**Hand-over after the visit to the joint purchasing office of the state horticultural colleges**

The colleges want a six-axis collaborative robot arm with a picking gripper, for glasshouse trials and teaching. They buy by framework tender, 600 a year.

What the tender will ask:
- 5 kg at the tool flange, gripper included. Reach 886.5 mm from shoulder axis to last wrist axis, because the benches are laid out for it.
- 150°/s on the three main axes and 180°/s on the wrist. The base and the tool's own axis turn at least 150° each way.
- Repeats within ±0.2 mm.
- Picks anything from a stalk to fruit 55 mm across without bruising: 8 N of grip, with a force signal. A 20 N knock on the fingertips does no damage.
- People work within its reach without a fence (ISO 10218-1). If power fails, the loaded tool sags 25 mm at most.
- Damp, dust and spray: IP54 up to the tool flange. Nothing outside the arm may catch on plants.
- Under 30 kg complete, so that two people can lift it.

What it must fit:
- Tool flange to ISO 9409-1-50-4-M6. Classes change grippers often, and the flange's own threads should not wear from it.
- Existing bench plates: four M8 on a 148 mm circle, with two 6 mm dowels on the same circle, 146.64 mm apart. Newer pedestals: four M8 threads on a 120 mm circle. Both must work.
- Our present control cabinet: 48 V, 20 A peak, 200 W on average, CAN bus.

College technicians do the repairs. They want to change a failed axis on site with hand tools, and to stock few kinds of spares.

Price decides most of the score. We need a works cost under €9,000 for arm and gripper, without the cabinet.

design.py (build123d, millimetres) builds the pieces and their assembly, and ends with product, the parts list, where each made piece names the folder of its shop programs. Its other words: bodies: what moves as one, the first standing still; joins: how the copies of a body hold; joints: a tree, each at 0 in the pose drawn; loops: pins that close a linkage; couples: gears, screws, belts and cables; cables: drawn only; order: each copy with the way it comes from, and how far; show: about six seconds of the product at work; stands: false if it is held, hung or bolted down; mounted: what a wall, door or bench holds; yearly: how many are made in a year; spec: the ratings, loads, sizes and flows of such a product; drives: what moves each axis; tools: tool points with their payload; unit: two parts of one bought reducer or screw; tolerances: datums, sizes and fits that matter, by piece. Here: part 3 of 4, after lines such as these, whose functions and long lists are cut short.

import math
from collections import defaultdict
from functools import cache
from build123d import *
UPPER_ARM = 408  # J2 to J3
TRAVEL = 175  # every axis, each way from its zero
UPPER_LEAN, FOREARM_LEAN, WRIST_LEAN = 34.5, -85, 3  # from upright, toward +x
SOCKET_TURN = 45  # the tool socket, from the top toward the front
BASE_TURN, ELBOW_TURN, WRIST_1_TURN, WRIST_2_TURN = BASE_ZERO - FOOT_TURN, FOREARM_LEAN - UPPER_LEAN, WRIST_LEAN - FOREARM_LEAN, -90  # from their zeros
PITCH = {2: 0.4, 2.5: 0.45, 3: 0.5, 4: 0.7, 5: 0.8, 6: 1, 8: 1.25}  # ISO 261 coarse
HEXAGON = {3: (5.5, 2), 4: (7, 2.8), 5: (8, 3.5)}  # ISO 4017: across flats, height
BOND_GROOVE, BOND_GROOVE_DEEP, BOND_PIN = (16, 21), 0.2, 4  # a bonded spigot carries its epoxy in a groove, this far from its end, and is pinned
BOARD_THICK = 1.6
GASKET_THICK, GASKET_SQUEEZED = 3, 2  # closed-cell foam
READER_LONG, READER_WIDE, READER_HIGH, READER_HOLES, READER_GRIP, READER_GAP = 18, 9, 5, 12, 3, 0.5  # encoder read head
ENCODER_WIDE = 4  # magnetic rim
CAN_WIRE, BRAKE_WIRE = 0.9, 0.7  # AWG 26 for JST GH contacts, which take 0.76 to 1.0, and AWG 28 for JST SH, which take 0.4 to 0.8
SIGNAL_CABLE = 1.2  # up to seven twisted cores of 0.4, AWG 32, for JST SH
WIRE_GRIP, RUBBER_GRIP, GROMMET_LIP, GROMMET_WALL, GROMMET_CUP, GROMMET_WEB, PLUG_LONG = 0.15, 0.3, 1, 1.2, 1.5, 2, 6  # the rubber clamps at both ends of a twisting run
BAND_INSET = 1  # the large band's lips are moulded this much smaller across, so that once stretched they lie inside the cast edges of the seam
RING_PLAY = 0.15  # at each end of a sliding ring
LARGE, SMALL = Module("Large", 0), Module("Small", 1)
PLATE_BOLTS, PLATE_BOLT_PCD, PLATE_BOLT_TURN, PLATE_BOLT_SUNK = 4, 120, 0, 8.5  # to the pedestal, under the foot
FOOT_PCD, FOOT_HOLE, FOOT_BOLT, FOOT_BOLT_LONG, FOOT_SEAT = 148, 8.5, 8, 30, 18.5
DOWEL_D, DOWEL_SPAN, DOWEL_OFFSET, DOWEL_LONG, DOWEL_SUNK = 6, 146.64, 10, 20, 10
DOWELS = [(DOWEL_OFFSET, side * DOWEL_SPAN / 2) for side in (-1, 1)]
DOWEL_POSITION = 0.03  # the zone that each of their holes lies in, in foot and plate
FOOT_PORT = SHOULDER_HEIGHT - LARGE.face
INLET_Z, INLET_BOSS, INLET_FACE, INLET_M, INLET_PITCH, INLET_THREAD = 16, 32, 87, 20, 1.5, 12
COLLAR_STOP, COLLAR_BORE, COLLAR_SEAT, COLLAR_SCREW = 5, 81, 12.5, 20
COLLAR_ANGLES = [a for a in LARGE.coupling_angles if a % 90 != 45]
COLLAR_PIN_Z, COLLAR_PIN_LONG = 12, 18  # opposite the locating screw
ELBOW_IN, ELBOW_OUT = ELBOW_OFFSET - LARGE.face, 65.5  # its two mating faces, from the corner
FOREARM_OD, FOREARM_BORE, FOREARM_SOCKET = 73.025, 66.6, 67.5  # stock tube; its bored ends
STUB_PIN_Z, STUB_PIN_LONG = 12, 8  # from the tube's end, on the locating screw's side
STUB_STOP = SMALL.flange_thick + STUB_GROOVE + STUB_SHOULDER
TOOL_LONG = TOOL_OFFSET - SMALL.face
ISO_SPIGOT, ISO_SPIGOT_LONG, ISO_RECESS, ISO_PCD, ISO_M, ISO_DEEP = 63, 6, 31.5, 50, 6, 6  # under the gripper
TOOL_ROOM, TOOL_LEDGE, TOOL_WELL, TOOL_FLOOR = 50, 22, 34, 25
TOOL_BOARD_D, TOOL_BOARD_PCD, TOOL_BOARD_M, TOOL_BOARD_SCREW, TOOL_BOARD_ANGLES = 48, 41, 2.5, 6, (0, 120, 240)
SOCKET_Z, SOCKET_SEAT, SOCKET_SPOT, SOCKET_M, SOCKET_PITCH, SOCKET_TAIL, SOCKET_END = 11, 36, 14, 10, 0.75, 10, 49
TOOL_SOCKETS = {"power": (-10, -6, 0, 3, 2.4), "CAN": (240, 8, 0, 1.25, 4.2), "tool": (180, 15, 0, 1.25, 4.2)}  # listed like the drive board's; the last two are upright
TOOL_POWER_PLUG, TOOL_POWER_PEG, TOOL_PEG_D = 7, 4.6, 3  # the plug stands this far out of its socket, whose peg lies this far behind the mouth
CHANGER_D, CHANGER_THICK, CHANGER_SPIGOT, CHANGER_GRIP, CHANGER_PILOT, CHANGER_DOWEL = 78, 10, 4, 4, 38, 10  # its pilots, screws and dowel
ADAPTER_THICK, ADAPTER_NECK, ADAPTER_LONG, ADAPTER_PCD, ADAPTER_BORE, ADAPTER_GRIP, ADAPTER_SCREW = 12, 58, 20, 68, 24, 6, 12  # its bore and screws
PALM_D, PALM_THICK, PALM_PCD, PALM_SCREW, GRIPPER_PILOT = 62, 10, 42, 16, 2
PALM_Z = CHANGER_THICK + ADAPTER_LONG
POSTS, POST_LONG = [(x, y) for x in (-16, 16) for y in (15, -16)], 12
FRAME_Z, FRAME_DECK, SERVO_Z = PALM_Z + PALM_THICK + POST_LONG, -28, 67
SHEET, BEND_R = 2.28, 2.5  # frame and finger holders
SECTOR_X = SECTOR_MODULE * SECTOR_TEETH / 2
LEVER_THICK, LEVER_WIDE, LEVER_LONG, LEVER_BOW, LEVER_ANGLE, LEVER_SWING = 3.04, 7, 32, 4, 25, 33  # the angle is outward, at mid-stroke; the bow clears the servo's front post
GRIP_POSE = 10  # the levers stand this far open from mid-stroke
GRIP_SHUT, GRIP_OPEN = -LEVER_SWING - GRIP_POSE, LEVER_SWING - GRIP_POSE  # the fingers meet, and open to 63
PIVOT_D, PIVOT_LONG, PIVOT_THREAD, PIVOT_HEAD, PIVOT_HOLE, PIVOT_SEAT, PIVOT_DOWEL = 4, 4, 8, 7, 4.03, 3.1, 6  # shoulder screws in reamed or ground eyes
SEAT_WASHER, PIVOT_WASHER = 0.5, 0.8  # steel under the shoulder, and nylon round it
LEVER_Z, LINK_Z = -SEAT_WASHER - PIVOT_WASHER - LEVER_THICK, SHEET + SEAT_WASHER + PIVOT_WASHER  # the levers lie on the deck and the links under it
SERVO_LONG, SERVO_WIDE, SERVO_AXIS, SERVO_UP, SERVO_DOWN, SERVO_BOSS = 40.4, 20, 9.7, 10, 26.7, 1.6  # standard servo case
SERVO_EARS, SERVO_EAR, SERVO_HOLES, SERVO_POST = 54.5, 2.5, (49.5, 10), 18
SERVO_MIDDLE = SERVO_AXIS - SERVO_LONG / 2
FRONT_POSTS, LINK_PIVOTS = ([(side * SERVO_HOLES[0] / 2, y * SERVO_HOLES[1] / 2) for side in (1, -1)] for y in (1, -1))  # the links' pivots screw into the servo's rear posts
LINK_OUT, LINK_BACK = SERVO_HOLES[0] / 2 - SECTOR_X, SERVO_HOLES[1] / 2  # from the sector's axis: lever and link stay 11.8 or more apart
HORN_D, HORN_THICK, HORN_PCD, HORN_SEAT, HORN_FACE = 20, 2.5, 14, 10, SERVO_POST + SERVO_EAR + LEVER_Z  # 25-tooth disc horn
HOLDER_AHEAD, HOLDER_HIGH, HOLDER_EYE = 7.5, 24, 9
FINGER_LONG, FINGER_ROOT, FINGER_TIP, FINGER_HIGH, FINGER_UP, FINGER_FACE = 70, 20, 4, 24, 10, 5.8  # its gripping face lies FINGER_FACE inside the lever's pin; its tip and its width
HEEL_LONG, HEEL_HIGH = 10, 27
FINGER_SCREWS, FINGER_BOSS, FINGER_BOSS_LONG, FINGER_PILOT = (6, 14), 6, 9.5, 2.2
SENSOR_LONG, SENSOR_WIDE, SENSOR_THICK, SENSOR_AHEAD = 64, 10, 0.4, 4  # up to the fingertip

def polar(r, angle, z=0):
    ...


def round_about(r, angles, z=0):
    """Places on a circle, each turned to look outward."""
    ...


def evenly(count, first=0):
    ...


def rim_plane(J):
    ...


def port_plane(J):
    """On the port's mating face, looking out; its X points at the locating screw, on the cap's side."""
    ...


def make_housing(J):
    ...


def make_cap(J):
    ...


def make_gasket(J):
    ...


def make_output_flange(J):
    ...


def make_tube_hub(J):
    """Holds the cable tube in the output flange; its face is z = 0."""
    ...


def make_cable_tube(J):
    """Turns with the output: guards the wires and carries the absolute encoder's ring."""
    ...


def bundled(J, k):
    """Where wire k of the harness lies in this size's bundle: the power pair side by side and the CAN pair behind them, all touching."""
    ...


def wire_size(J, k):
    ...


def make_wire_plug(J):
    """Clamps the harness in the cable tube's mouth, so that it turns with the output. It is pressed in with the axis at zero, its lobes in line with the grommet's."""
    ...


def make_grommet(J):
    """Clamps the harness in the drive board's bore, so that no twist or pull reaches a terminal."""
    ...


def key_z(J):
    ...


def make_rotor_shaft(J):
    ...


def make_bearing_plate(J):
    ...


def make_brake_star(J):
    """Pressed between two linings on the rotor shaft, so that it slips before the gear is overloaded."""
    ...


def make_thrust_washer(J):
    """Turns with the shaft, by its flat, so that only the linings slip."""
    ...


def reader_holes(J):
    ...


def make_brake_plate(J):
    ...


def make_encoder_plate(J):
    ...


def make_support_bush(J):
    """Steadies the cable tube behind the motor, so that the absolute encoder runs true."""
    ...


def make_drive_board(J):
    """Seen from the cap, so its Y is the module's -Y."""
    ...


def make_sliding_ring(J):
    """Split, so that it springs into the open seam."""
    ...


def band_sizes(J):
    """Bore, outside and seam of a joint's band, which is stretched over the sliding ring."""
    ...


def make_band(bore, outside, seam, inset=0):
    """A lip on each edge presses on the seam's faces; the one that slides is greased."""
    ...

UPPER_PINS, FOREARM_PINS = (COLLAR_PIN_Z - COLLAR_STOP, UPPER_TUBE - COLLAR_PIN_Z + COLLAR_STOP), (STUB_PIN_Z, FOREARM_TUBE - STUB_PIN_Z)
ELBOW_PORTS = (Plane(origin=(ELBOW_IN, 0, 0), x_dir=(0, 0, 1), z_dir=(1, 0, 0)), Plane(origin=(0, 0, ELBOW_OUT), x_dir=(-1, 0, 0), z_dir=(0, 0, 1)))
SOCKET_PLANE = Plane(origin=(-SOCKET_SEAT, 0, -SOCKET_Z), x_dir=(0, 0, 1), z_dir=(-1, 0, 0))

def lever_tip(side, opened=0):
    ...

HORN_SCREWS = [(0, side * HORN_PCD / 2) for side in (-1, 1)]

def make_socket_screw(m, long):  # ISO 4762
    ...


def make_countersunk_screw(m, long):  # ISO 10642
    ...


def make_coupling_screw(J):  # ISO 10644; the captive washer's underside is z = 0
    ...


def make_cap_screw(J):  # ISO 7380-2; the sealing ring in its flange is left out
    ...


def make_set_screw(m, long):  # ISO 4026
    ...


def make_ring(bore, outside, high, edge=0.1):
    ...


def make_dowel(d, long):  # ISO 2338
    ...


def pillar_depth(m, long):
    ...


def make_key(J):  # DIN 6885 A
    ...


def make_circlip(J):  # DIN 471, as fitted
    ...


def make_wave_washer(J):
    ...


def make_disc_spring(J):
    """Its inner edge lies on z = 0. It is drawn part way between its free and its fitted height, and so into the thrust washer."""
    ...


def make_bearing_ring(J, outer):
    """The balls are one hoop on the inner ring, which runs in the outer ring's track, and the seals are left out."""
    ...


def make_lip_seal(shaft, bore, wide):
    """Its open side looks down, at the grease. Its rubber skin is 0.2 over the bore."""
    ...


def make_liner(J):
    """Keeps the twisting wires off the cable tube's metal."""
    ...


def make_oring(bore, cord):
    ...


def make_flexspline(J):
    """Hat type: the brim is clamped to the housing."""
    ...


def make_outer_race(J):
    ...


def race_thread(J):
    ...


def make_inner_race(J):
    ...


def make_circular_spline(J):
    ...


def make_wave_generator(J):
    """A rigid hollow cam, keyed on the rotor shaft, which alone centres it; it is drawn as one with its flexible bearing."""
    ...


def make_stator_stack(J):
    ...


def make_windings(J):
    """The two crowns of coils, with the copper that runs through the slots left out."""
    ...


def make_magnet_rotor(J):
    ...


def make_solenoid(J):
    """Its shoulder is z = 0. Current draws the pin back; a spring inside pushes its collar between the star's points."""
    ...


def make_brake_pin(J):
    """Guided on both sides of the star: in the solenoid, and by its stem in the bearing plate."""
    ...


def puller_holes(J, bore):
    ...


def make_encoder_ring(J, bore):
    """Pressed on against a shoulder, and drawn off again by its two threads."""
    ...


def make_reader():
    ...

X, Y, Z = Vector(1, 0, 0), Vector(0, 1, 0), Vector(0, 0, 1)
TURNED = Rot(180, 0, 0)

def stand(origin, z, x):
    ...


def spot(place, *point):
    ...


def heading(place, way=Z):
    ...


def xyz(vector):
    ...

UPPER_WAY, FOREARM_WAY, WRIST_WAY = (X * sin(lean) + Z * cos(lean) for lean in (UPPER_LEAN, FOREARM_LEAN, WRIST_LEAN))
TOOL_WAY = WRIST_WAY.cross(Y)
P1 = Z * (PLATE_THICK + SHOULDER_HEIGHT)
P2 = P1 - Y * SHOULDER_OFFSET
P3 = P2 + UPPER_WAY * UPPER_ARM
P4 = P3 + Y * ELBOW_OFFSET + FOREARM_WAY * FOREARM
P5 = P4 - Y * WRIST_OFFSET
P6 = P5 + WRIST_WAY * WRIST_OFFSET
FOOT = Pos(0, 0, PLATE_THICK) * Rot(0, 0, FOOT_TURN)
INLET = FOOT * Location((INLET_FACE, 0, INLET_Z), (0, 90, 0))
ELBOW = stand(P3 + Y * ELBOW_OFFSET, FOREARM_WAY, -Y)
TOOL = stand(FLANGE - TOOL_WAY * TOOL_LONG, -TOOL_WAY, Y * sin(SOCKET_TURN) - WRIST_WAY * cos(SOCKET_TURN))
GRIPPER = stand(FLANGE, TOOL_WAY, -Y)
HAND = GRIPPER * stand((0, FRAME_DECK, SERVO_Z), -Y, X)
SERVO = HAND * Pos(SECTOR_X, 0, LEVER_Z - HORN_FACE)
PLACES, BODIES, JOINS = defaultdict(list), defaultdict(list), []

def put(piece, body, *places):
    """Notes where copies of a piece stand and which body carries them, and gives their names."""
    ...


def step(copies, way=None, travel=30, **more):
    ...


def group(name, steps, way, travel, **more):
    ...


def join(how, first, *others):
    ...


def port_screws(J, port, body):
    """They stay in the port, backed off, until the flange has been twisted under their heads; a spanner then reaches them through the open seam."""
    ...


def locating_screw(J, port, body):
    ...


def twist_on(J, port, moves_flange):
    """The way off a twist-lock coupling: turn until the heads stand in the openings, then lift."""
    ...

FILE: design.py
class Joint:
    """One module in its place. `fixed` carries its housing, `driven` its output flange, which locks into the port `mate` and stands `turned` from its zero about the module's Z."""

    def __init__(self, J, name, at, mate, fixed, driven, turned, port_screwed=True):
        self.J, self.name, self.at, self.mate, self.fixed, self.driven, self.turned = J, name, at, mate, fixed, driven, turned
        self.mouth = at * Pos(0, 0, J.face + GROMMET_LIP) * Rot(0, 0, J.bore_angle + turned)  # where the bundle leaves the wire plug
        self.port, out = at * port_plane(J).location, mate * TURNED * Pos(0, 0, -J.face)
        self.rotor, self.star, self.pin = f"{name} rotor", f"{name} brake star", f"{name} brake pin"
        front, rear = heading(at), -heading(at)
        still = lambda piece, *places: put(f"{J.name} {piece}", fixed, *[at * p for p in places or [Pos()]])
        fast = lambda piece, *places: put(f"{J.name} {piece}", self.rotor, *[at * p for p in places or [Pos()]])
        slow = lambda piece, *places: put(f"{J.name} {piece}", driven, *[out * p for p in places or [Pos()]])
        level = lambda z: Pos(0, 0, z)
        from_behind = lambda r, angles, z: [p * TURNED for p in round_about(r, angles, z)]

        housing, plate, stack = still("housing"), still("bearing plate"), level(J.stack_front - J.stack)
        self.stator, windings, self.magnets = still("stator", stack), still("windings", stack), fast("magnet rotor", stack)
        shaft, key = fast("rotor shaft"), fast("key", stand((J.shaft_end / 2 - J.key_sunk, 0, key_z(J)), X, Z))
        bearings = [fast("bearing inner ring", level(z - J.bearing_wide)) + still("bearing outer ring", level(z - J.bearing_wide)) for z in (J.front_bearing, J.plate_front)]
        self.flexspline, self.generator, self.spline = still("flexspline"), fast("wave generator"), slow("circular spline")
        gear = self.flexspline + self.generator + self.spline + still("output bearing outer ring") + slow("output bearing inner ring")
        clips = [fast("circlip", level(z)) for z in (J.cam_front, J.rear_clip - J.clip_thick)]
        flange, seal, hub, tube = slow("output flange"), slow("lip seal", level(J.seal_z)), slow("tube hub", level(J.face)), slow("cable tube")
        liner = slow("liner", level(J.face - J.liner_long))
        wall_seal, grommet = still("wall seal", level(J.wall_seal_z + J.seal_wide) * TURNED), still("grommet", level(J.board_top + BOARD_THICK) * Rot(0, 0, J.bore_angle))
        plug, board = put(f"{J.name} wire plug", driven, self.mouth * level(-GROMMET_LIP)), still("drive board", level(J.board_top + BOARD_THICK) * TURNED)
        dowels = still("plate dowel", *round_about(J.pillar_r, J.dowel_angles, J.encoder_plate - 0.4))
        orings = still("O-ring", level(J.seat + 0.39 * J.brim_oring[1])), slow("spline O-ring", level(J.spline_face - 0.39 * J.spline_oring[1]))
        solenoid = Pos(polar(J.brake_r, J.brake_angle, J.brake_plate))
        self.brake = still("solenoid", solenoid) + put(f"{J.name} brake pin", self.pin, at * solenoid)
        springs = fast("disc spring", *[level(J.rear_clip + k * J.spring_thick) for k in reversed(range(J.springs))])
        linings, thrust = fast("brake lining", level(J.star_seat - J.lining_thick), level(J.star_back - J.lining_thick)), fast("thrust washer", level(J.thrust_back))
        star = put(f"{J.name} brake star", self.star, at * level(J.star_back) * Rot(0, 0, J.brake_angle + 180 / J.star_points))
        self.clutch = linings[1:] + star
        encoder_plate, bush = still("encoder plate", level(J.encoder_plate)), still("support bush", level(J.encoder_plate))
        rings = fast("motor encoder ring", level(J.motor_ring - ENCODER_WIDE)), slow("output encoder ring", level(J.output_ring - ENCODER_WIDE))
        pillars = [step(put(f"Pillar M{J.pillar_m}x{long}", fixed, *[at * p for p in from_behind(J.pillar_r, J.pillar_angles, z)]), rear, 25) for long, z in zip(J.pillar_long, J.pillar_z)]

        def reader(which, z):
            head = still(f"{which} encoder reader", *from_behind(J.reader_r, [J.reader_angle], z))
            return [step(head, rear), step(put("Reader screw", fixed, *[at * level(z - READER_GRIP) * p * TURNED for p in reader_holes(J)]), rear, 15)]

        self.steps = [
            step(housing),
            step(self.stator + windings, rear, 110),
            step(still("wave washer", level(J.front_bearing)), rear, 110),
            *group(self.rotor, [step(shaft), step(self.magnets, rear, 70), step(bearings[0], front, 60), step(bearings[1], rear, 40), step(key, heading(at, X), 10)], rear, 150),
            *group(f"{name} bearing plate", [step(plate), step(dowels, rear, 15)], rear, 60),
            step(still("plate screw", *from_behind(J.plate_r, J.rib_angles, J.plate_back)), rear, 50),
            step(wall_seal, front, 50),
            *group(f"{name} gear", [step(gear), step(orings[0], rear, 10), step(orings[1], front, 10)], front, 50),  # both rings are greased into their grooves first
            step(still("gear screw", *round_about(J.gear_pcd / 2, evenly(J.gear_n), J.outer_top)), front, 50),
            step(clips[0], front, 20),
            *[step([disc], rear, 50) for disc in (linings[0], *star, linings[1], *thrust, *springs)],
            step(clips[1], rear, 50),
            pillars[0],
            *group(f"{name} brake", [step(still("brake plate", level(J.brake_plate))), step(self.brake, rear, 15)], rear, 50),
            pillars[1], step(rings[0], rear, 40),  # pressed with the shaft's front end on an anvil, which spares the bearings
            *reader("motor", J.brake_plate),
            *group(f"{name} flange", [step(flange), step(seal, rear, 15)], front, 30),
            step(slow("flange screw", *round_about(J.out_pcd / 2, evenly(J.gear_n), J.out_seat)), front, 40),
            *group(f"{name} cable tube", [step(hub), step(tube, rear, 15), step(liner, front, 140)], front, 150),
            step(slow("hub screw", *round_about(J.hub_pcd / 2, evenly(3, 60), J.face)), front, 15),
            *group(f"{name} encoder plate", [step(encoder_plate), step(bush, rear, 15)], rear, 40),
            pillars[2], step(rings[1], rear, 30), *reader("output", J.encoder_plate),
            *group(f"{name} board", [step(board), step(grommet, front, 10)], rear, 30),
            pillars[3], step(plug, front, 15),
        ] + ([port_screws(J, self.port, fixed)] if port_screwed else [])
        self.seam = [
            locating_screw(J, mate, driven),
            step(slow("sliding ring", level(J.front + J.seam - RING_PLAY) * Rot(0, 180, 0)), in_place="opened"),
            step(slow("band", level(J.front)), in_place="opened"),  # it is endless: parked on the housing before the coupling is closed, then drawn into the seam
        ]
        self.closing = [
            step(still("gasket", rim_plane(J).offset(-(GASKET_THICK + GASKET_SQUEEZED) / 2).location), rear, 70),
            step(still("cap"), rear, 70),
            step(still("cap screw", *from_behind(J.pillar_r, J.pillar_angles, J.pillar_top - J.well_floor)), rear, 20),
        ]
        join("glue", housing, self.stator)
        join("glue", plate, bearings[1][1:])  # it locates the rotor both ways, and cures while a setting ring in the gear's seat centres the shaft; the front one floats under the wave washer
        join("glue", shaft, self.magnets)
        join("press", shaft, bearings[0][:1], bearings[1][:1], rings[0])
        join("press", plate, dowels)
        join("press", housing, wall_seal)
        join("snap", shaft, *clips)
        join("press", flange, seal)
        join("glue", tube, hub, liner)
        join("press", tube, rings[1])
        join("press", liner, plug)
        join("press", board, grommet)
        join("press", encoder_plate, bush)

    def fitted_by_flange(self):
        return [*group(f"{self.name} module", self.steps, **twist_on(self.J, self.mate, True)), *self.seam]


def module_port(J, *frame):
    return stand(*frame) * port_plane(J).location


ELBOW_LARGE, ELBOW_SMALL = (ELBOW * plane.location for plane in ELBOW_PORTS)
FOOT_TOP = FOOT * Pos(0, 0, FOOT_PORT)
WRIST_2, WRIST_3 = (P5, WRIST_WAY, Y), (P6, TOOL_WAY, -WRIST_WAY)
ORDER = [step(put("Mounting plate", "foot", FOOT))]
J1 = Joint(LARGE, "base", stand(P1, -Z, -Y), FOOT_TOP, "turret", "foot", BASE_TURN)
J2 = Joint(LARGE, "shoulder", stand(P2, Y, UPPER_WAY), J1.port, "upper arm", "turret", -UPPER_LEAN, False)
J3 = Joint(LARGE, "elbow", stand(P3, Y, -UPPER_WAY), ELBOW_LARGE, "upper arm", "forearm", ELBOW_TURN, False)
J4 = Joint(SMALL, "wrist 1", stand(P4, -Y, -FOREARM_WAY), module_port(SMALL, *WRIST_2), "forearm", "first wrist link", -WRIST_1_TURN)
J5 = Joint(SMALL, "wrist 2", stand(*WRIST_2), module_port(SMALL, *WRIST_3), "first wrist link", "second wrist link", WRIST_2_TURN)
J6 = Joint(SMALL, "wrist 3", stand(*WRIST_3), TOOL, "second wrist link", "tool", SOCKET_TURN)
JOINTS = (J1, J2, J3, J4, J5, J6)


def fit_foot():
    dowels = put("Base dowel", "foot", *[FOOT * Pos(x, y, -DOWEL_SUNK) for x, y in DOWELS])
    join("press", ["Mounting plate-1"], dowels)
    foot = [step(put("Foot", "foot", FOOT)), step(put("Base connector", "foot", INLET), heading(INLET), 20), port_screws(LARGE, FOOT_TOP, "foot")]
    return [step(dowels, Z, 20), *group("foot", foot, Z, 30), step(put("Base bolt", "foot", *[FOOT * p for p in round_about(FOOT_PCD / 2, evenly(4, 45), FOOT_SEAT)]), Z, 40)]


def fit_upper_arm():
    tube, collars = put("Upper arm tube", "upper arm", J2.port * Pos(0, 0, COLLAR_STOP)), put("Collar", "upper arm", J2.port, J3.port)
    pins = put("Collar pin", "upper arm", *[port * stand((0.1 - LARGE.nose / 2, 0, COLLAR_PIN_Z), X, Z) for port in (J2.port, J3.port)])
    join("glue", tube, collars)  # epoxy; the pins line up the two notches, and keep the collars on if a bond lets go
    for collar, pin in zip(collars, pins):
        join("press", [collar], [pin])

    def bolt(port):
        seats = [port * p for p in round_about(LARGE.coupling_pcd / 2, COLLAR_ANGLES, COLLAR_SEAT)]
        return [*[step(put("Collar screw", "upper arm", seat), path=[xyz(heading(seat) * 45), xyz(heading(seat, X) * 40)]) for seat in seats], locating_screw(LARGE, port, "upper arm")]

    return [*group("upper arm", [step(tube), step(collars[:1], -UPPER_WAY, 40), step(collars[1:], UPPER_WAY, 40), step(pins, Y, 25)], UPPER_WAY, 30), *bolt(J2.port),
            *group("elbow module", J3.steps, UPPER_WAY, 30), *bolt(J3.port)]


def fit_forearm():
    elbow = [step(put("Elbow", "forearm", ELBOW)), port_screws(LARGE, ELBOW_LARGE, "forearm"), port_screws(SMALL, ELBOW_SMALL, "forearm")]
    tube, stubs = put("Forearm tube", "forearm", ELBOW_SMALL * Pos(0, 0, STUB_STOP)), put("Forearm stub", "forearm", ELBOW_SMALL * TURNED, J4.port * TURNED)
    pins = put("Forearm pin", "forearm", *[ELBOW_SMALL * stand((FOREARM_OD / 2 - 0.1, 0, STUB_STOP + z), -X, Z) for z in FOREARM_PINS])
    join("glue", tube, stubs)  # epoxy, and pinned like the upper arm
    join("press", tube, pins)
    seam = lambda port: [locating_screw(SMALL, port, "forearm"), step(put("Forearm band", "forearm", port * Pos(0, 0, SMALL.lip)), in_place="opened")]  # endless too, parked on the tube
    return [*group("elbow", elbow, **twist_on(LARGE, ELBOW_LARGE, False)), *J3.seam,
            *group("forearm", [step(tube), step(stubs[:1], -FOREARM_WAY, 40), step(stubs[1:], FOREARM_WAY, 40), step(pins, Y, 15)], **twist_on(SMALL, ELBOW_SMALL, True)), *seam(ELBOW_SMALL),
            *group("wrist 1 module", J4.steps, **twist_on(SMALL, J4.port, False)), *seam(J4.port)]


def fit_wrist():
    socket = TOOL * SOCKET_PLANE.location
    tool = [step(put("Tool end", "tool", TOOL)), step(put("Tool board", "tool", TOOL * Pos(0, 0, -TOOL_LEDGE)), -TOOL_WAY, 40),
            step(put("Tool board screw", "tool", *[TOOL * p for p in round_about(TOOL_BOARD_PCD / 2, TOOL_BOARD_ANGLES, BOARD_THICK - TOOL_LEDGE)]), -TOOL_WAY, 40),
            step(put("Tool socket", "tool", socket), heading(socket), 20), port_screws(SMALL, TOOL, "tool")]
    return [*group("wrist 2 module", J5.steps, **twist_on(SMALL, J5.port, False)), *J4.seam,
            *group("wrist 3 module", J6.steps, **twist_on(SMALL, J6.port, False)), *J5.seam,
            *group("tool end", tool, **twist_on(SMALL, TOOL, False)), *J6.seam, step(put("Tool plug", "tool", socket), heading(socket), 15)]


def linkage(side):
    """The sector's axis, the link's pivot, and their two pins in the finger holder."""
    sector, pivot = Vector(side * SECTOR_X, 0), Vector(side * (SECTOR_X + LINK_OUT), -LINK_BACK)
    return sector, pivot, sector + lever_tip(side, GRIP_POSE), pivot + lever_tip(side, GRIP_POSE)


def finger_place(side):
    return HAND * Pos(linkage(side)[2] + (-side * FINGER_FACE, HOLDER_AHEAD + SHEET, -FINGER_UP)) * Rot(0, 90 - 90 * side, 0)


SIDES = {1: "near", -1: "far"}

def fit_gripper():
    on = lambda piece, *places: put(piece, "tool", *[GRIPPER * p for p in places])
    up, down, ahead = -heading(HAND), heading(HAND), TOOL_WAY
    changer, dowel = on("Changer plate", Pos()), on("Changer dowel", Pos(polar(ISO_PCD / 2, SOCKET_TURN, -CHANGER_DOWEL / 2)))
    frame, lever_pin = put("Gripper frame", "tool", HAND), put("Lever dowel", "tool", HAND * Pos(SECTOR_X, 0, SHEET - PIVOT_DOWEL))
    join("press", changer, dowel)
    join("press", frame, lever_pin)
    steps = [
        *group("changer plate", [step(changer), step(dowel, -ahead, 15)], ahead, 20),
        step(on("Changer screw", *round_about(ISO_PCD / 2, evenly(4), CHANGER_GRIP)), ahead),
        step(on("Adapter", Pos(0, 0, CHANGER_THICK)), ahead, 15),
        step(on("Adapter screw", *round_about(ADAPTER_PCD / 2, evenly(4, 45), CHANGER_THICK + ADAPTER_GRIP)), ahead),
        step(on("Palm", Pos(0, 0, PALM_Z)), ahead, 15),
        step(on("Palm screw", *round_about(PALM_PCD / 2, evenly(4), PALM_Z + PALM_THICK)), ahead),
        step(on(f"Pillar M3x{POST_LONG}", *[Pos(x, y, PALM_Z + PALM_THICK) for x, y in POSTS]), ahead),
        *group("gripper frame", [step(frame), step(lever_pin, up, 10)], ahead, 15),
        step(on("Frame screw", *[Pos(x, y, FRAME_Z + SHEET) for x, y in POSTS]), ahead, 15),
    ]
    above, below = (lambda p: HAND * Pos(p) * TURNED), (lambda p: HAND * Pos(Vector(p) + Z * SHEET))  # seats on both faces of the sheet, looking out

    def washers(body, seat):
        return [step(put("Seat washer", body, seat), heading(seat), 10), step(put("Pivot washer", body, seat * Pos(0, 0, SEAT_WASHER)), heading(seat), 10)]

    def pivot(body, seat, nut=True):
        screw = step(put("Pivot screw", body, seat * Pos(0, 0, SEAT_WASHER)), heading(seat), 15)
        return [screw, step(put("Pivot nut", body, seat * Pos(0, 0, -SHEET) * TURNED), -heading(seat), 10)] if nut else [screw]

    driving, idler = (HAND * Pos(side * SECTOR_X, 0, LEVER_Z) * Rot(0, 0, -side * GRIP_POSE) for side in SIDES)
    steps += [*washers("tool", above(linkage(-1)[0])), step(put("Idler lever", "far lever", idler), up, 10), *pivot("tool", above(linkage(-1)[0])),
              step(put("Servo post", "tool", *map(above, FRONT_POSTS + LINK_PIVOTS)), up, 10), step(put("Post screw", "tool", *map(below, FRONT_POSTS)), down, 15)]
    for side, name in SIDES.items():
        link, seat = HAND * Pos(linkage(side)[1] + Z * LINK_Z) * Rot(0, 0, 90 - side * (LEVER_ANGLE + GRIP_POSE)), below(linkage(side)[1])
        steps += [*washers("tool", seat), step(put("Link", f"{name} link", link), down, 10), *pivot("tool", seat, nut=False)]
    servo = [step(put("Servo case", "tool", SERVO) + put("Servo output", "near lever", SERVO * Rot(0, 0, -GRIP_POSE))), step(put("Driving lever", "near lever", driving), down, 10),
             step(put("Horn screw", "near lever", *[driving * Pos(x, y, LEVER_THICK) for x, y in HORN_SCREWS]), down, 10)]
    ears = -SERVO_POST - SERVO_EAR
    steps += [*group("servo", servo, up, 60), step(put("Gear cover", "tool", above((0, 0, ears))), up, 40),
              step(put("Servo screw", "tool", *[above((x, y, ears - SHEET)) for x, y in FRONT_POSTS], *[above((x, y, ears)) for x, y in LINK_PIVOTS]), up, 40)]
    for side, name in SIDES.items():
        body, seats = f"{name} finger", (above(linkage(side)[2]), below(linkage(side)[3]))
        finger = put("Finger", body, finger_place(side))
        jaw = [step(put(f"{name.capitalize()} holder", body, HAND * Pos(linkage(side)[2]))), step(finger, ahead, 15),
               step(put("Finger screw", body, *[finger_place(side) * Location((x, -SHEET, 0), (90, 0, 0)) for x in FINGER_SCREWS]), -ahead, 12), *washers(body, seats[0]), *washers(body, seats[1])]
        if side > 0:
            sensor = put("Force sensor", body, finger_place(side) * Pos(0, SENSOR_AHEAD, 0))
            join("glue", finger, sensor)
            jaw.append(step(sensor, -heading(HAND, X), 5))
        steps += [*group(body, jaw, ahead, 40), *pivot(body, seats[0]), *pivot(body, seats[1])]
    return steps


ORDER += [*fit_foot(), *J1.fitted_by_flange(), *J2.fitted_by_flange(), *fit_upper_arm(), *fit_forearm(), *fit_wrist(), *[s for joint in JOINTS for s in joint.closing], *fit_gripper()]


# ---------------------------------------------------------------- wiring: each point is (body, place, direction)
HARNESS = ("red", "black", "blue", "white")  # 48 V, ground, CAN high, CAN low
LOOSE_LAY, OPEN_LAY = 1.1, 1.5  # the bundle opens this much where nothing clamps it, and where its pairs part for their sockets
# The service loop in the tool end, as bends of (radius, angle): out of the plug, onto the coil, and round the room
LOOP_DROP, LOOP_COIL, LOOP_END = (6.5, 90), [(8, 70), (8, 70), *[(18.3, 55)] * 4], 9


def knot(body, place, point, way):
    return body, spot(place, *point), heading(place, Vector(way).normalized())


def backward(knots):
    return [(body, point, -way) for body, point, way in reversed(knots)]


def cable(d, colour, knots):
    return {"d": d, "finish": f"{colour} plastic", "through": [[body, xyz(point), xyz(way)] for body, point, way in knots]}


def laid(body, place, J, k, lay=LOOSE_LAY, twist=0):
    """Wire k where the bundle runs along the place's Z, twisting by so many degrees a millimetre."""
    offset = bundled(J, k) * lay
    return knot(body, place, offset, Z + Z.cross(offset) * math.radians(twist))


def bent(place, r, angle, toward):
    """The bundle's place after a bend of this radius and angle toward that side."""
    centre = place.position + toward * r
    return Location(centre, heading(place).cross(toward), angle) * Pos(-centre) * place


def twisted(body, start, long, turn, J, k):
    """Two points along a straight length of the bundle that turns so far about its middle line, and opens."""
    return [laid(body, start * Pos(0, 0, long * share) * Rot(0, 0, turn * share), J, k, LOOSE_LAY + (OPEN_LAY - LOOSE_LAY) * share, turn / long) for share in (1 / 3, 2 / 3)]


def port_entry(joint):
    """The bundle's place at the middle of a side port, looking in, with the CAN pair on its socket's side."""
    return joint.port * Pos(0, 0, -GROMMET_LIP) * TURNED * Rot(0, 0, 90)


def turn_between(place, other):
    return heading(place, X).get_signed_angle(heading(other, X), heading(place))


def from_socket(joint, socket, pin, side, r):
    """Out of a socket at the drive board's edge, and round into the module's direction at radius r."""
    angle, mouth, offset, pitch, high = joint.J.sockets[socket]
    place, z = joint.at * Rot(0, 0, angle), joint.J.board_top - high
    return place, [knot(joint.fixed, place, (mouth, offset + pin * pitch, z), X), knot(joint.fixed, place, (r, side, z + r - mouth), Z)]


def from_port(joint, J, k, entry):
    """A bundle of J's size goes in at the middle of the side port, along the stator's sleeve and past the plates' notches, and parts for the board's sockets."""
    module, socket, pin = joint.J, "port power" if k < 2 else "port CAN", k % 2 - 0.5
    bend = module.port - GROMMET_LIP - module.run_r
    start, long = bent(entry, bend, 90, -heading(joint.at)), -bend - module.brake_plate
    turn = turn_between(entry, port_entry(joint))
    run = [laid(joint.fixed, start, J, k), *twisted(joint.fixed, start, long, turn, J, k), laid(joint.fixed, start * Pos(0, 0, long) * Rot(0, 0, turn), J, k, OPEN_LAY)]
    _, _, offset, pitch, _ = module.sockets[socket]
    return run + backward(from_socket(joint, socket, pin, 0.55 * offset + pin * pitch, module.run_r)[1])


def to_flange(joint, k):
    """From the board through its grommet and the cable tube, in which the wires snake and twist, to the plug at the flange."""
    J = joint.J
    angle, mouth, _, pitch, high = J.sockets["bore power" if k < 2 else "bore CAN"]
    place, web, pin = joint.at * Rot(0, 0, angle), J.board_top + BOARD_THICK + GROMMET_CUP, (0.5 - k % 2) * pitch
    bend = max(web - J.board_top + high, 3 * wire_size(J, k))
    first, last = web + GROMMET_WEB + 2, J.face - PLUG_LONG - 2
    at = lambda z, share, aside=0: joint.at * Rot(0, 0, J.bore_angle + joint.turned * share) * Pos(aside, 0, z)
    shares = [(n + 0.5) / J.waves for n in range(J.waves)]  # of the free length, and of the twist
    crests = [laid(joint.fixed if share < 0.5 else joint.driven, at(first + (last - first) * share, share, J.wave_high * (-1) ** n), J, k) for n, share in enumerate(shares)]
    return [knot(joint.fixed, place, (-mouth, pin, J.board_top - high), -X), knot(joint.fixed, place, (bend - bundled(J, k).X, pin, web - bend), -X),
            *[laid(joint.fixed, at(z, 0), J, k, 1) for z in (web, first)], *crests, laid(joint.driven, at(last, 1), J, k, 1), laid(joint.driven, joint.mouth, J, k, 1)]


def service_loop(k):
    """A turn of slack in the tool end's room, so that the tool end can be held 100 off its flange while the board is plugged."""
    places = [bent(J6.mouth, *LOOP_DROP, heading(J6.mouth, -Y))]
    for bend in LOOP_COIL:
        places.append(bent(places[-1], *bend, heading(places[-1], -X)))
    angle, r, _, pitch, high = TOOL_SOCKETS["power" if k < 2 else "CAN"]
    place, side, z = TOOL * Rot(0, 0, angle), (k % 2 - 0.5) * pitch, BOARD_THICK - TOOL_LEDGE + high
    if k < 2:  # down to its plug with a quarter twist
        mouth = -r - TOOL_POWER_PLUG
        end = [knot("tool", place, (mouth - LOOP_END + side / 2, LOOP_END, z + 5 + side), (0, -1, -0.6)), knot("tool", place, (mouth, side, z), X)]
    else:  # on over the power pair
        end = [knot("tool", place, (r - 13, side - LOOP_END, z + 7 - side), (0.8, 0.6, -0.2)), knot("tool", place, (r - 4, side - 1, z + 4.5), (1, 0.5, -0.3)), knot("tool", place, (r, side, z), -Z)]
    return [laid("tool", p, SMALL, k) for p in places] + end


def harness(k):
    """Wire k of the seven runs from the base connector to the tool board."""
    inlet = [laid("foot", bent(J1.mouth, FOOT_PORT - GROMMET_LIP - INLET_Z, 90, heading(FOOT, X)), LARGE, k), knot("foot", INLET, polar(5, 225 - 90 * k, -INLET_THREAD), Z)]
    shoulder, elbow, wrist = ([laid(joint.fixed, port_entry(joint), LARGE, k), *from_port(joint, LARGE, k, port_entry(joint))] for joint in (J2, J3, J4))
    middle = knot("upper arm", port_entry(J3), (0, 6 * bundled(LARGE, k).Y, LARGE.port - UPPER_ARM / 2), Z)  # the CAN pair changes sides between the power wires
    corner = bent(J3.mouth, ELBOW_IN - GROMMET_LIP, 90, FOREARM_WAY)
    forearm = [laid("forearm", corner, LARGE, k), *twisted("forearm", corner, (port_entry(J4).position - corner.position).length, turn_between(corner, port_entry(J4)), LARGE, k)]
    runs = [
        (LARGE, to_flange(J1, k) + inlet),
        (LARGE, to_flange(J2, k) + from_port(J1, LARGE, k, J2.mouth)),
        (LARGE, backward(shoulder) + [middle] + elbow),
        (LARGE, to_flange(J3, k) + forearm + wrist),
        (SMALL, to_flange(J4, k) + from_port(J5, SMALL, k, J4.mouth)),
        (SMALL, to_flange(J5, k) + from_port(J6, SMALL, k, J5.mouth)),
        (SMALL, to_flange(J6, k) + service_loop(k)),
    ]
    return [cable(wire_size(J, k), HARNESS[k], knots) for J, knots in runs]


def module_leads(joint):
    """Three phases and a seven-core sensor cable to the motor, two wires to the brake, and a cable to each encoder."""
    J, leads = joint.J, []
    for pin, colour in zip((-1, 0, 1), ("red", "yellow", "black")):
        side = pin * (J.phase_wire + 0.15)
        place, knots = from_socket(joint, "motor", pin, side, J.run_r - 0.5)
        knots += [knot(joint.fixed, place, (J.run_r - 0.5, side, J.brake_plate + J.sheet), Z), knot(joint.fixed, place, (J.coil_r, side, J.stack_front - J.stack - J.coil_high), Z)]
        leads.append(cable(J.phase_wire, colour, knots))
    angle, r, _, _, high = J.sockets["Hall sensors"]
    place, side, out = joint.at * Rot(0, 0, J.lead_angle), J.lead_notch / 2 - 0.8, J.run_r + 1
    plug, bend = polar(r, angle - J.lead_angle, J.board_top - high), 3 * SIGNAL_CABLE
    leads.append(cable(SIGNAL_CABLE, "grey", [knot(joint.fixed, place, plug, -Z), knot(joint.fixed, place, plug - (0, bend, bend), -Y),
                                              knot(joint.fixed, place, (out - bend, side, plug.Z + 1.5 - bend), (1, 0, 0.3)), knot(joint.fixed, place, (out, side, plug.Z + 3), Z),
                                              knot(joint.fixed, place, (out, side, J.brake_plate + J.sheet), Z), knot(joint.fixed, place, (J.coil_r + 1, side, J.stack_front - J.stack - J.coil_high), Z)]))
    for pin, colour in zip((-0.5, 0.5), ("red", "black")):
        wall = J.brake_r + J.solenoid_d / 2
        r = max(wall + 3.2, J.board_d / 2 - 1)
        place, knots = from_socket(joint, "brake", pin, 1.2 * pin, r)
        leads.append(cable(BRAKE_WIRE, colour, [*knots, knot(joint.fixed, place, (wall, 1.2 * pin, J.brake_plate - J.solenoid_long / 2 + 1), -X)]))
    for socket, side, z in (("motor encoder", -1.5, J.brake_plate), ("output encoder", 1.5, J.encoder_plate)):
        place, knots = from_socket(joint, socket, 0, 1.4 * side, J.sockets[socket][1] + 6.8)
        leads.append(cable(SIGNAL_CABLE, "grey", [*knots, knot(joint.fixed, place, (J.reader_r + READER_WIDE / 2, side, z - 1.8), -X)]))
    return leads


def tool_cables():
    """The socket's lead to the tool board, the gripper's cable with its two turns round the tool end, and the force sensor's lead."""
    angle, r, _, _, high = TOOL_SOCKETS["tool"]
    place = TOOL * Rot(0, 0, angle)
    ribbon = [knot("tool", place, (SOCKET_SEAT - SOCKET_TAIL, 0, -SOCKET_Z), -X), knot("tool", place, (r + 5, 0, -SOCKET_Z), -X), knot("tool", place, (r, 0, BOARD_THICK - TOOL_LEDGE + high), -Z)]
    coil = [(36.5, 44, -26.5, -0.5), (0, 39.2, -35, -0.1), (-45, 39, -36, 0), (-90, 39, -34, 0.1), (-135, 39, -30, 0.15), (-180, 39, -25, 0.15), (-225, 39, -20, 0.17), (-270, 39.5, -14, 0.2), (-315, 39.2, -7, 0.2),
            (-360, 38.5, -2.5, 0.03), (-405, 39.5, -2.2, 0), (-450, 41.2, -1, 0.08), (-495, 41.2, 1, 0.05), (-540, 41.2, 2, 0), (-590, 41.2, 2, 0)]  # angle, radius, Z, rise
    lead = [knot("tool", GRIPPER * Rot(0, 0, a), (r, 0, z), (0, -1, rise)) for a, r, z, rise in coil]
    end = SERVO_MIDDLE - SERVO_LONG / 2
    lead += [knot("tool", GRIPPER, polar(41.5, 112, 14), Z), knot("tool", GRIPPER, polar(40, 135, 34), (-0.45, -0.6, 1)), knot("tool", SERVO, (end - 17, -14, 6 - SERVO_DOWN), Y), knot("tool", SERVO, (end, 0, 6 - SERVO_DOWN), X)]
    sensor = [knot("near finger", finger_place(1), (-SENSOR_THICK / 2, SENSOR_AHEAD + 2, -SENSOR_WIDE / 2), -Z), knot("near finger", finger_place(1), (1, 0, -HEEL_HIGH / 2 - 4), (0.3, -1, -0.3)),
              knot("tool", SERVO, (-8, 4, -SERVO_DOWN - 2), (-1, -1, 0)), knot("tool", SERVO, (end, -6, -SERVO_DOWN - 2), (-1, -0.6, 0)),
              *[knot("tool", GRIPPER, polar(44.5, 150, z), -Z) for z in (34, -6)], *[knot("tool", GRIPPER * Rot(0, 0, a), (44, 0, SOCKET_Z - TOOL_LONG), -Y) for a in (110, SOCKET_TURN + 8)]]
    return [cable(CAN_WIRE, "grey", ribbon), cable(3, "black", lead), cable(1.2, "#5a2a22", sensor)]


# ---------------------------------------------------------------- parts list
# Screws and pillars that go into metal are set with medium threadlocker, and the gripper's pivots have lock nuts, tightened to 0.6 N m.
# The cap screws go in dry, since threadlocker cracks PC-ABS: 0.4 N m (M4) and 0.2 N m (M3) put about 10 MPa under their flanges.
PAINT, BLUE, GREY, ALLOY = "#e6e2d8 paint", "#1c4f96 plastic", "#6c6f72 rubber", "aluminium 6061-T6"


def made(folder, material, finish, **more):
    return {"folder": folder, "material": material, "finish": finish, **more}


def bought(name, material, finish, grams, **more):
    return {"bought": name, "material": material, "finish": finish, "grams": grams, **more}


def thread(male, d, start, end, pitch=None, at=(0, 0)):
    return {"male": male, "d": d, "pitch": pitch or PITCH[d], "from": xyz(Vector(at) + Z * start), "to": xyz(Vector(at) + Z * end)}


def pillar(m, long, stud, grams, finish="brass"):
    threads = [thread(True, m, -1.5 * PITCH[m], -stud), thread(False, m, long, long - pillar_depth(m, long))]
    return {f"Pillar M{m}x{long}": bought(f"male-female hexagon standoff M{m} x {long} + {stud}, {HEXAGON[m][0]} across flats, brass", "brass", finish, grams, threads=threads)}


def module_pieces(J):
    pick, size = (lambda large, small: large if J.large else small), J.name.lower()
    gear = f"strain wave reducer, hollow hat set {J.gear_size} with rigid wave generator, bore {J.shaft_end} H5, and sealed crossed roller bearing, {J.ratio} to 1"
    motor = pick("frameless torque motor 85 x 23, bore 51, 48 V, 2 N m at 2600 rpm", "frameless torque motor 50 x 14, bore 26, 0.42 N m") + ", with Hall sensors and thermistor"
    bearing = f"thin section bearing {J.bearing_bore} x {J.bearing_od} x {J.bearing_wide}, radial, sealed, clearance C3, {pick(3.4, 2.3)} kN"
    solenoid = f"tubular brake solenoid {J.solenoid_d} x {J.solenoid_long}, 12 V {pick(3, 2)} W, sprung pin with collar and guide stem, stroke {J.stroke}"
    motor_encoder, output_encoder = f"incremental magnetic ring encoder {J.encoder_d}, ground bore H6, 5 V", f"absolute magnetic ring encoder {J.encoder_d}, ground bore H6, 19 bit, 5 V"
    race_threads = [thread(False, J.gear_m, *race_thread(J), at=polar(J.out_pcd / 2, a)) for a in evenly(J.gear_n)]
    pullers = lambda bore: [thread(False, J.puller_m, 0, ENCODER_WIDE, at=at) for at in puller_holes(J, bore)]
    pieces = {
        "housing": made(f"{size}_housing", "aluminium A356", PAINT),
        "cap": made(f"{size}_cap", "PC-ABS", BLUE),
        "gasket": made(f"{size}_gasket", "foam", "black foam"),
        "output flange": made(f"{size}_output_flange", "aluminium 7075-T6", "aluminium"),
        "tube hub": made(f"{size}_tube_hub", ALLOY, "aluminium"),
        "cable tube": made(f"{size}_cable_tube", ALLOY, "aluminium"),
        "rotor shaft": made(f"{size}_rotor_shaft", "alloy steel 42CrMo4", "steel"),
        "bearing plate": made(f"{size}_bearing_plate", ALLOY, "aluminium"),
        "brake star": made(f"{size}_brake_star", "spring steel", "blackened steel"),
        "thrust washer": made(f"{size}_thrust_washer", "spring steel", "bright steel"),
        "brake plate": made(f"{size}_brake_plate", "mild steel S235", "zinc steel"),
        "encoder plate": made(f"{size}_encoder_plate", "mild steel S235", "zinc steel"),
        "support bush": made(f"{size}_support_bush", "acetal (POM)", "white plastic"),
        "drive board": made(f"{size}_drive_board", "FR4", "green"),
        "sliding ring": made(f"{size}_sliding_ring", "acetal (POM)", "white plastic", flexible=True),
        "band": made(f"{size}_band", "rubber NBR", GREY),
        "grommet": made(f"{size}_grommet", "rubber NBR", "black rubber"),
        "wire plug": made(f"{size}_wire_plug", "rubber NBR", "black rubber"),
        "flexspline": bought(gear, "alloy steel", "steel", pick(120, 45)),
        "circular spline": bought(gear, "ductile iron", "dark grey steel", pick(190, 50)),
        "wave generator": bought(gear, "bearing steel", "ground steel", pick(200, 40)),
        "output bearing outer ring": bought(gear, "bearing steel", "ground steel", pick(440, 130)),
        "output bearing inner ring": bought(gear, "bearing steel", "ground steel", pick(440, 110), threads=race_threads),
        "stator": bought(motor, "laminated silicon steel", "steel", pick(290.6, 69.3)),
        "windings": bought(motor, "copper, potted", "copper", pick(170, 43)),
        "magnet rotor": bought(motor, "steel ring with neodymium magnets", "nickel", pick(191.2, 48.8)),
        "bearing inner ring": bought(bearing, "bearing steel", "ground steel", pick(13.3, 7.1)),
        "bearing outer ring": bought(bearing, "bearing steel", "ground steel", pick(18.6, 11)),
        "wave washer": bought(f"{pick('narrow wave spring for bearing 6808', 'wave spring washer for bearing 6201')}, {J.washer_od} x {J.washer_id} x {J.washer_thick}, {pick(100, 50)} N", "spring steel", "bright steel", pick(1.9, 0.744), flexible=True),
        "disc spring": bought(f"disc spring {J.spring_od} x {J.spring_bore} x {J.spring_thick}, free height {J.spring_free}, {J.spring_newtons} N", "spring steel", "blackened steel", pick(4.56, 1.15), flexible=True),
        "key": bought(f"parallel key DIN6885 A {J.key} x {J.key} x {J.key_long}, steel C45", "steel C45", "bright steel", pick(1.15, 0.24)),
        "circlip": bought(f"shaft circlip DIN 471 {J.shaft_end} x {J.clip_thick}, groove {J.clip_groove} x {J.clip_thick + 0.1:g}", "spring steel", "blackened steel", pick(3.158, 0.833), flexible=True),
        "lip seal": bought(f"rotary shaft seal {J.shaft_end} x {J.seal_od} x {J.seal_wide}, nbr", "rubber", "black rubber", pick(2.5, 1.2)),
        "wall seal": bought(f"rotary shaft seal {J.bearing_bore} x {J.wall_seal_od} x {J.seal_wide}, nbr", "rubber", "black rubber", pick(3.2, 1.4)),
        "brake lining": bought(f"friction washer {J.lining_od} x {J.clutch_bore} x {J.lining_thick}, sintered bronze, dry, friction 0.18", "sintered bronze", "bronze", pick(5.5, 1)),
        "plate dowel": {"bought": f"ISO2338 {J.dowel_d}x{J.dowel_long}"},
        "liner": bought(f"polyamide sleeve {J.tube_bore} x {J.liner_wall}, cut to length", "PA12", "white plastic", pick(3, 0.9)),
        "O-ring": {"bought": "ORING {}x{}".format(*J.brim_oring)},
        "spline O-ring": {"bought": "ORING {}x{}".format(*J.spline_oring)},
        "solenoid": bought(solenoid, "steel, copper", "zinc steel", pick(32, 11), threads=[thread(True, J.solenoid_m, J.sheet, 0, J.solenoid_pitch)]),
        "brake pin": bought(solenoid, "hardened steel", "ground steel", pick(5, 1.6)),
        "motor encoder ring": bought(motor_encoder, "stainless steel, ferrite rubber", "dark grey steel", pick(25, 12), threads=pullers(J.motor_ring_bore)),
        "motor encoder reader": bought(motor_encoder, "plastic, circuit", "black plastic", 1.5),
        "output encoder ring": bought(output_encoder, "stainless steel, ferrite rubber", "dark grey steel", pick(36, 16), threads=pullers(J.tube_end)),
        "output encoder reader": bought(output_encoder, "plastic, circuit", "black plastic", 1.5),
        "gear screw": {"bought": f"ISO4762 M{J.gear_m}x{J.gear_long}"},
        "flange screw": {"bought": f"ISO4762 M{J.gear_m}x{J.out_long}"},
        "hub screw": {"bought": f"ISO10642 M{J.hub_m}x{J.hub_screw}"},
        "plate screw": {"bought": f"ISO4762 M{J.plate_m}x{J.plate_long}"},
        "cap screw": bought(f"flanged button head socket screw M{J.pillar_m} x {J.cap_screw}, ISO 7380-2, A2, with sealing ring", "stainless steel", "stainless steel", pick(1.5, 0.65), threads=[thread(True, J.pillar_m, 0, -J.cap_screw)]),
        "coupling screw": bought(f"hexagon head screw with captive washer M{J.coupling_m} x {J.coupling_long}, ISO 10644 S, 8.8", "steel 8.8", "blackened steel", pick(3.8, 1),
                                 threads=[thread(True, J.coupling_m, 0, J.captive_thick - J.coupling_long)]),
        "locating screw": {"bought": f"ISO4026 M{J.locator_m}x{J.locator_long}", "finish": "blackened steel"},
    }
    return {f"{J.name} {name}": piece for name, piece in pieces.items()}


SERVO_NAME = "serial bus servo, standard case, 12 V, 2 N m, with 25-tooth disc horn"
OTHER_PIECES = {
    "Mounting plate": made("mounting_plate", ALLOY, PAINT),
    "Foot": made("foot", "aluminium A356", PAINT),
    "Collar": made("collar", ALLOY, PAINT),
    "Upper arm tube": made("upper_arm_tube", ALLOY, PAINT),
    "Elbow": made("elbow", "aluminium A356", PAINT),
    "Forearm stub": made("forearm_stub", "aluminium 7075-T6", "aluminium"),
    "Forearm tube": made("forearm_tube", ALLOY, PAINT),
    "Forearm band": made("forearm_band", "rubber NBR", GREY),
    "Tool end": made("tool_end", ALLOY, "aluminium"),
    "Tool board": made("tool_board", "FR4", "green"),
    "Changer plate": made("changer_plate", ALLOY, "#45474a aluminium"),
    "Adapter": made("adapter", ALLOY, "#b3201f aluminium"),
    "Palm": made("palm", ALLOY, "#141414 aluminium"),
    "Gripper frame": made("gripper_frame", "aluminium 5052-H32", "aluminium"),
    "Gear cover": made("gear_cover", "aluminium 5052-H32", "aluminium"),
    "Driving lever": made("driving_lever", "stainless steel 420", "stainless steel"),
    "Idler lever": made("idler_lever", "stainless steel 420", "stainless steel"),
    "Link": made("link", "stainless steel 304", "stainless steel"),
    "Near holder": made("near_holder", "aluminium 5052-H32", "#141414 aluminium"),
    "Far holder": made("far_holder", "aluminium 5052-H32", "#141414 aluminium"),
    "Finger": made("finger", "TPU", "#14a3b0 plastic"),
    "Base dowel": {"bought": f"ISO2338 {DOWEL_D}x{DOWEL_LONG}"},
    "Base bolt": {"bought": f"ISO4762 M{FOOT_BOLT}x{FOOT_BOLT_LONG}", "finish": "blackened steel"},
    "Base connector": bought("circular power connector M23, panel, keyed, 4 poles, 60 V, 28 A, IP67", "nickel-plated brass", "nickel", 55, threads=[thread(True, INLET_M, 0, -INLET_THREAD, INLET_PITCH)]),
    "Collar screw": {"bought": f"ISO4762 M{LARGE.coupling_m}x{COLLAR_SCREW}", "finish": "stainless steel"},
    "Collar pin": {"bought": f"ISO2338 {BOND_PIN}x{COLLAR_PIN_LONG}"},
    "Forearm pin": {"bought": f"ISO2338 {BOND_PIN}x{STUB_PIN_LONG}"},
    "Reader screw": {"bought": "ISO4762 M2x5"},
    "Tool board screw": {"bought": f"ISO4762 M{TOOL_BOARD_M}x{TOOL_BOARD_SCREW}"},
    "Tool socket": bought("M8 panel connector, keyed, 8 poles, 30 V, 1.5 A a pole, IP67", "nickel-plated brass", "nickel", 7, threads=[thread(True, SOCKET_M, 0, -SOCKET_TAIL, SOCKET_PITCH), thread(True, 8, 7, 2, 1)]),
    "Tool plug": bought("M8 cable plug with side outlet, keyed, 8 poles", "nickel-plated brass", "nickel", 8, threads=[thread(False, 8, 2.2, 7, 1)]),
    "Changer dowel": bought(f"parallel pin {DOWEL_D} h8 x {CHANGER_DOWEL}, ISO 2338, steel", "steel", "bright steel", 2.2),  # h8 slips into the flange's H7 hole by hand
    "Changer screw": {"bought": f"ISO4762 M{ISO_M}x{CHANGER_GRIP + ISO_DEEP}"},
    "Adapter screw": {"bought": f"ISO4762 M4x{ADAPTER_SCREW}"},
    "Palm screw": {"bought": f"ISO4762 M4x{PALM_SCREW}", "finish": "blackened steel"},
    "Frame screw": {"bought": "ISO7380 M3x6"},
    "Servo screw": {"bought": "ISO4762 M3x10"},
    "Horn screw": {"bought": "ISO10642 M3x6"},
    "Post screw": {"bought": "ISO10642 M3x8"},
    "Lever dowel": {"bought": f"ISO2338 {PIVOT_D}x{PIVOT_DOWEL}"},
    "Seat washer": {"bought": "ISO7089 M3"},
    "Finger screw": {"bought": "TAPPING 2.9x9.5"},
    "Pivot washer": {"bought": "NYLON M4"},
    "Pivot nut": {"bought": "ISO10511 M3"},
    "Pivot screw": bought(f"shoulder screw {PIVOT_D} x {PIVOT_LONG}, M3, 12.9", "alloy steel 12.9", "blackened steel", 1.5, threads=[thread(True, 3, -1.5, -PIVOT_THREAD)]),
    "Servo post": bought(f"hexagon standoff M3 x {SERVO_POST}, female-female, 5.5 across flats, brass", "brass", "nickel", 3.2, threads=[thread(False, 3, 0, SERVO_POST / 2), thread(False, 3, SERVO_POST, SERVO_POST / 2)]),
    "Servo case": bought(SERVO_NAME, "pa6, glass-filled", "black plastic", 58),
    "Servo output": bought(SERVO_NAME, "aluminium", "aluminium", 4, threads=[thread(False, 3, HORN_FACE, HORN_FACE - HORN_THICK, at=at) for at in HORN_SCREWS]),
    "Force sensor": bought(f"force-sensing resistor strip {SENSOR_WIDE} x {SENSOR_LONG}, 0.2 to 100 N, with two-core lead", "PET", "#14a3b0 plastic", 0.4, flexible=True),
    **pillar(4, 8, 8, 3.01), **pillar(4, 10, 8, 3.61), **pillar(4, 15, 8, 5.41),
    **pillar(3, 6, 6, 1.41), **pillar(3, 8, 6, 1.78), **pillar(3, 10, 6, 2.23), **pillar(3, POST_LONG, 6, 2.68, "nickel"),
}


def dowel_tolerances(z):
    """The two dowel holes of the foot or its plate, from the face that they meet on."""
    return {"datums": [xyz(polar(PLATE_BOLT_PCD / 2, 45))], "features": [{"at": [x, y, z], "size": "H7", "position": DOWEL_POSITION} for x, y in DOWELS]}


def seat_tolerances(J):
    """The press seats of the encoder rings and the rotor's bearings, which are drawn at the middle of their bands."""
    seat = lambda d, z, size: {"at": xyz(polar(d / 2, 90, z)), "size": size}
    journals = [seat(J.journal, z - J.bearing_wide / 2, "js5") for z in (J.front_bearing, J.plate_front)]
    return {f"{J.name} rotor shaft": {"features": [*journals, seat(J.motor_ring_seat, J.motor_ring - ENCODER_WIDE / 2, "js6")]},
            f"{J.name} cable tube": {"features": [seat(J.output_ring_seat, J.output_ring - ENCODER_WIDE / 2, "js7")]}}


def hinge(name, on, moves, at, axis, **more):
    return {"name": name, "type": "hinge", "on": on, "moves": moves, "at": xyz(at), "axis": xyz(axis), **more}


def axis_joints(joint, axis, angle):
    """The axis, which stands at this angle from its zero, with its rotor and its brake."""
    links = (joint.driven, joint.fixed) if joint in (J1, J2) else (joint.fixed, joint.driven)
    return [
        hinge(joint.name, *links, joint.at.position, axis, range=[-TRAVEL - angle, TRAVEL - angle]),  # the controller's limits; it stops sooner where links would meet
        hinge(joint.rotor, joint.fixed, joint.rotor, joint.at.position, axis),
        hinge(joint.star, joint.rotor, joint.star, joint.at.position, axis, holds_by=joint.clutch),  # slips only when the pin stops it at speed
        {"name": joint.pin, "type": "slide", "on": joint.fixed, "moves": joint.pin, "at": xyz(spot(joint.at, *polar(joint.J.brake_r, joint.J.brake_angle, joint.J.brake_plate))), "axis": xyz(heading(joint.at)),
         "range": [0, joint.J.stroke], "holds_by": joint.brake},  # 0 is with power on: the coil holds the pin back against its spring
    ]


def gripper_joints(side, name):
    sector, pivot, pin, _ = (spot(HAND, *p) for p in linkage(side))
    axis = -heading(HAND)
    lever = hinge("grip", "tool", "near lever", sector, axis, range=[GRIP_SHUT, GRIP_OPEN]) if side > 0 else hinge("far lever", "tool", "far lever", sector, axis)
    return [lever, hinge(f"{name} link", "tool", f"{name} link", pivot, axis), hinge(f"{name} finger", f"{name} lever", f"{name} finger", pin, axis)]


POSE = [(Z, BASE_TURN), (Y, UPPER_LEAN), (Y, ELBOW_TURN), (Y, WRIST_1_TURN), (WRIST_WAY, WRIST_2_TURN), (TOOL_WAY, SOCKET_TURN)]

if __name__ == "__main__":
    assembly = Compound(children=[
        *[at * make_housing(LARGE) for at in PLACES["Large housing"]],  # Large housing
        *[at * make_cap(LARGE) for at in PLACES["Large cap"]],  # Large cap
        *[at * make_gasket(LARGE) for at in PLACES["Large gasket"]],  # Large gasket
        *[at * make_output_flange(LARGE) for at in PLACES["Large output flange"]],  # Large output flange
        *[at * make_tube_hub(LARGE) for at in PLACES["Large tube hub"]],  # Large tube hub
        *[at * make_cable_tube(LARGE) for at in PLACES["Large cable tube"]],  # Large cable tube
        *[at * make_rotor_shaft(LARGE) for at in PLACES["Large rotor shaft"]],  # Large rotor shaft
        *[at * make_bearing_plate(LARGE) for at in PLACES["Large bearing plate"]],  # Large bearing plate
        *[at * make_brake_star(LARGE) for at in PLACES["Large brake star"]],  # Large brake star
        *[at * make_thrust_washer(LARGE) for at in PLACES["Large thrust washer"]],  # Large thrust washer
        *[at * make_brake_plate(LARGE) for at in PLACES["Large brake plate"]],  # Large brake plate
        *[at * make_encoder_plate(LARGE) for at in PLACES["Large encoder plate"]],  # Large encoder plate
        *[at * make_support_bush(LARGE) for at in PLACES["Large support bush"]],  # Large support bush
        *[at * make_drive_board(LARGE) for at in PLACES["Large drive board"]],  # Large drive board
        *[at * make_sliding_ring(LARGE) for at in PLACES["Large sliding ring"]],  # Large sliding ring
        *[at * make_band(*band_sizes(LARGE), BAND_INSET) for at in PLACES["Large band"]],  # Large band
        *[at * make_grommet(LARGE) for at in PLACES["Large grommet"]],  # Large grommet
        *[at * make_wire_plug(LARGE) for at in PLACES["Large wire plug"]],  # Large wire plug
        *[at * make_flexspline(LARGE) for at in PLACES["Large flexspline"]],  # Large flexspline
        *[at * make_circular_spline(LARGE) for at in PLACES["Large circular spline"]],  # Large circular spline
        *[at * make_wave_generator(LARGE) for at in PLACES["Large wave generator"]],  # Large wave generator
        *[at * make_outer_race(LARGE) for at in PLACES["Large output bearing outer ring"]],  # Large output bearing outer ring
        *[at * make_inner_race(LARGE) for at in PLACES["Large output bearing inner ring"]],  # Large output bearing inner ring
        *[at * make_stator_stack(LARGE) for at in PLACES["Large stator"]],  # Large stator
        *[at * make_windings(LARGE) for at in PLACES["Large windings"]],  # Large windings
        *[at * make_magnet_rotor(LARGE) for at in PLACES["Large magnet rotor"]],  # Large magnet rotor
        *[at * make_bearing_ring(LARGE, False) for at in PLACES["Large bearing inner ring"]],  # Large bearing inner ring

        *[at * make_bearing_ring(LARGE, True) for at in PLACES["Large bearing outer ring"]],  # Large bearing outer ring
        *[at * make_wave_washer(LARGE) for at in PLACES["Large wave washer"]],  # Large wave washer
        *[at * make_disc_spring(LARGE) for at in PLACES["Large disc spring"]],  # Large disc spring
        *[at * make_key(LARGE) for at in PLACES["Large key"]],  # Large key
        *[at * make_circlip(LARGE) for at in PLACES["Large circlip"]],  # Large circlip
        *[at * make_lip_seal(LARGE.shaft_end, LARGE.seal_od, LARGE.seal_wide) for at in PLACES["Large lip seal"]],  # Large lip seal
        *[at * make_lip_seal(LARGE.bearing_bore, LARGE.wall_seal_od, LARGE.seal_wide) for at in PLACES["Large wall seal"]],  # Large wall seal
        *[at * make_ring(LARGE.clutch_bore, LARGE.lining_od, LARGE.lining_thick) for at in PLACES["Large brake lining"]],  # Large brake lining
        *[at * make_dowel(LARGE.dowel_d, LARGE.dowel_long) for at in PLACES["Large plate dowel"]],  # Large plate dowel
        *[at * make_oring(*LARGE.brim_oring) for at in PLACES["Large O-ring"]],  # Large O-ring
        *[at * make_oring(*LARGE.spline_oring) for at in PLACES["Large spline O-ring"]],  # Large spline O-ring
        *[at * make_liner(LARGE) for at in PLACES["Large liner"]],  # Large liner
        *[at * make_solenoid(LARGE) for at in PLACES["Large solenoid"]],  # Large solenoid
        *[at * make_brake_pin(LARGE) for at in PLACES["Large brake pin"]],  # Large brake pin
        *[at * make_encoder_ring(LARGE, LARGE.motor_ring_bore) for at in PLACES["Large motor encoder ring"]],  # Large motor encoder ring
        *[at * make_reader() for at in PLACES["Large motor encoder reader"]],  # Large motor encoder reader
        *[at * make_encoder_ring(LARGE, LARGE.tube_end) for at in PLACES["Large output encoder ring"]],  # Large output encoder ring
        *[at * make_reader() for at in PLACES["Large output encoder reader"]],  # Large output encoder reader
        *[at * make_socket_screw(LARGE.gear_m, LARGE.gear_long) for at in PLACES["Large gear screw"]],  # Large gear screw
        *[at * make_socket_screw(LARGE.gear_m, LARGE.out_long) for at in PLACES["Large flange screw"]],  # Large flange screw
        *[at * make_countersunk_screw(LARGE.hub_m, LARGE.hub_screw) for at in PLACES["Large hub screw"]],  # Large hub screw
        *[at * make_socket_screw(LARGE.plate_m, LARGE.plate_long) for at in PLACES["Large plate screw"]],  # Large plate screw
        *[at * make_cap_screw(LARGE) for at in PLACES["Large cap screw"]],  # Large cap screw
        *[at * make_coupling_screw(LARGE) for at in PLACES["Large coupling screw"]],  # Large coupling screw
        *[at * make_set_screw(LARGE.locator_m, LARGE.locator_long) for at in PLACES["Large locating screw"]],  # Large locating screw
        *[at * make_housing(SMALL) for at in PLACES["Small housing"]],  # Small housing
        *[at * make_cap(SMALL) for at in PLACES["Small cap"]],  # Small cap
        *[at * make_gasket(SMALL) for at in PLACES["Small gasket"]],  # Small gasket
        *[at * make_output_flange(SMALL) for at in PLACES["Small output flange"]],  # Small output flange
        *[at * make_tube_hub(SMALL) for at in PLACES["Small tube hub"]],  # Small tube hub
        *[at * make_cable_tube(SMALL) for at in PLACES["Small cable tube"]],  # Small cable tube
        *[at * make_rotor_shaft(SMALL) for at in PLACES["Small rotor shaft"]],  # Small rotor shaft
        *[at * make_bearing_plate(SMALL) for at in PLACES["Small bearing plate"]],  # Small bearing plate
        *[at * make_brake_star(SMALL) for at in PLACES["Small brake star"]],  # Small brake star
        *[at * make_thrust_washer(SMALL) for at in PLACES["Small thrust washer"]],  # Small thrust washer
        *[at * make_brake_plate(SMALL) for at in PLACES["Small brake plate"]],  # Small brake plate
        *[at * make_encoder_plate(SMALL) for at in PLACES["Small encoder plate"]],  # Small encoder plate
        *[at * make_support_bush(SMALL) for at in PLACES["Small support bush"]],  # Small support bush
        *[at * make_drive_board(SMALL) for at in PLACES["Small drive board"]],  # Small drive board
        *[at * make_sliding_ring(SMALL) for at in PLACES["Small sliding ring"]],  # Small sliding ring
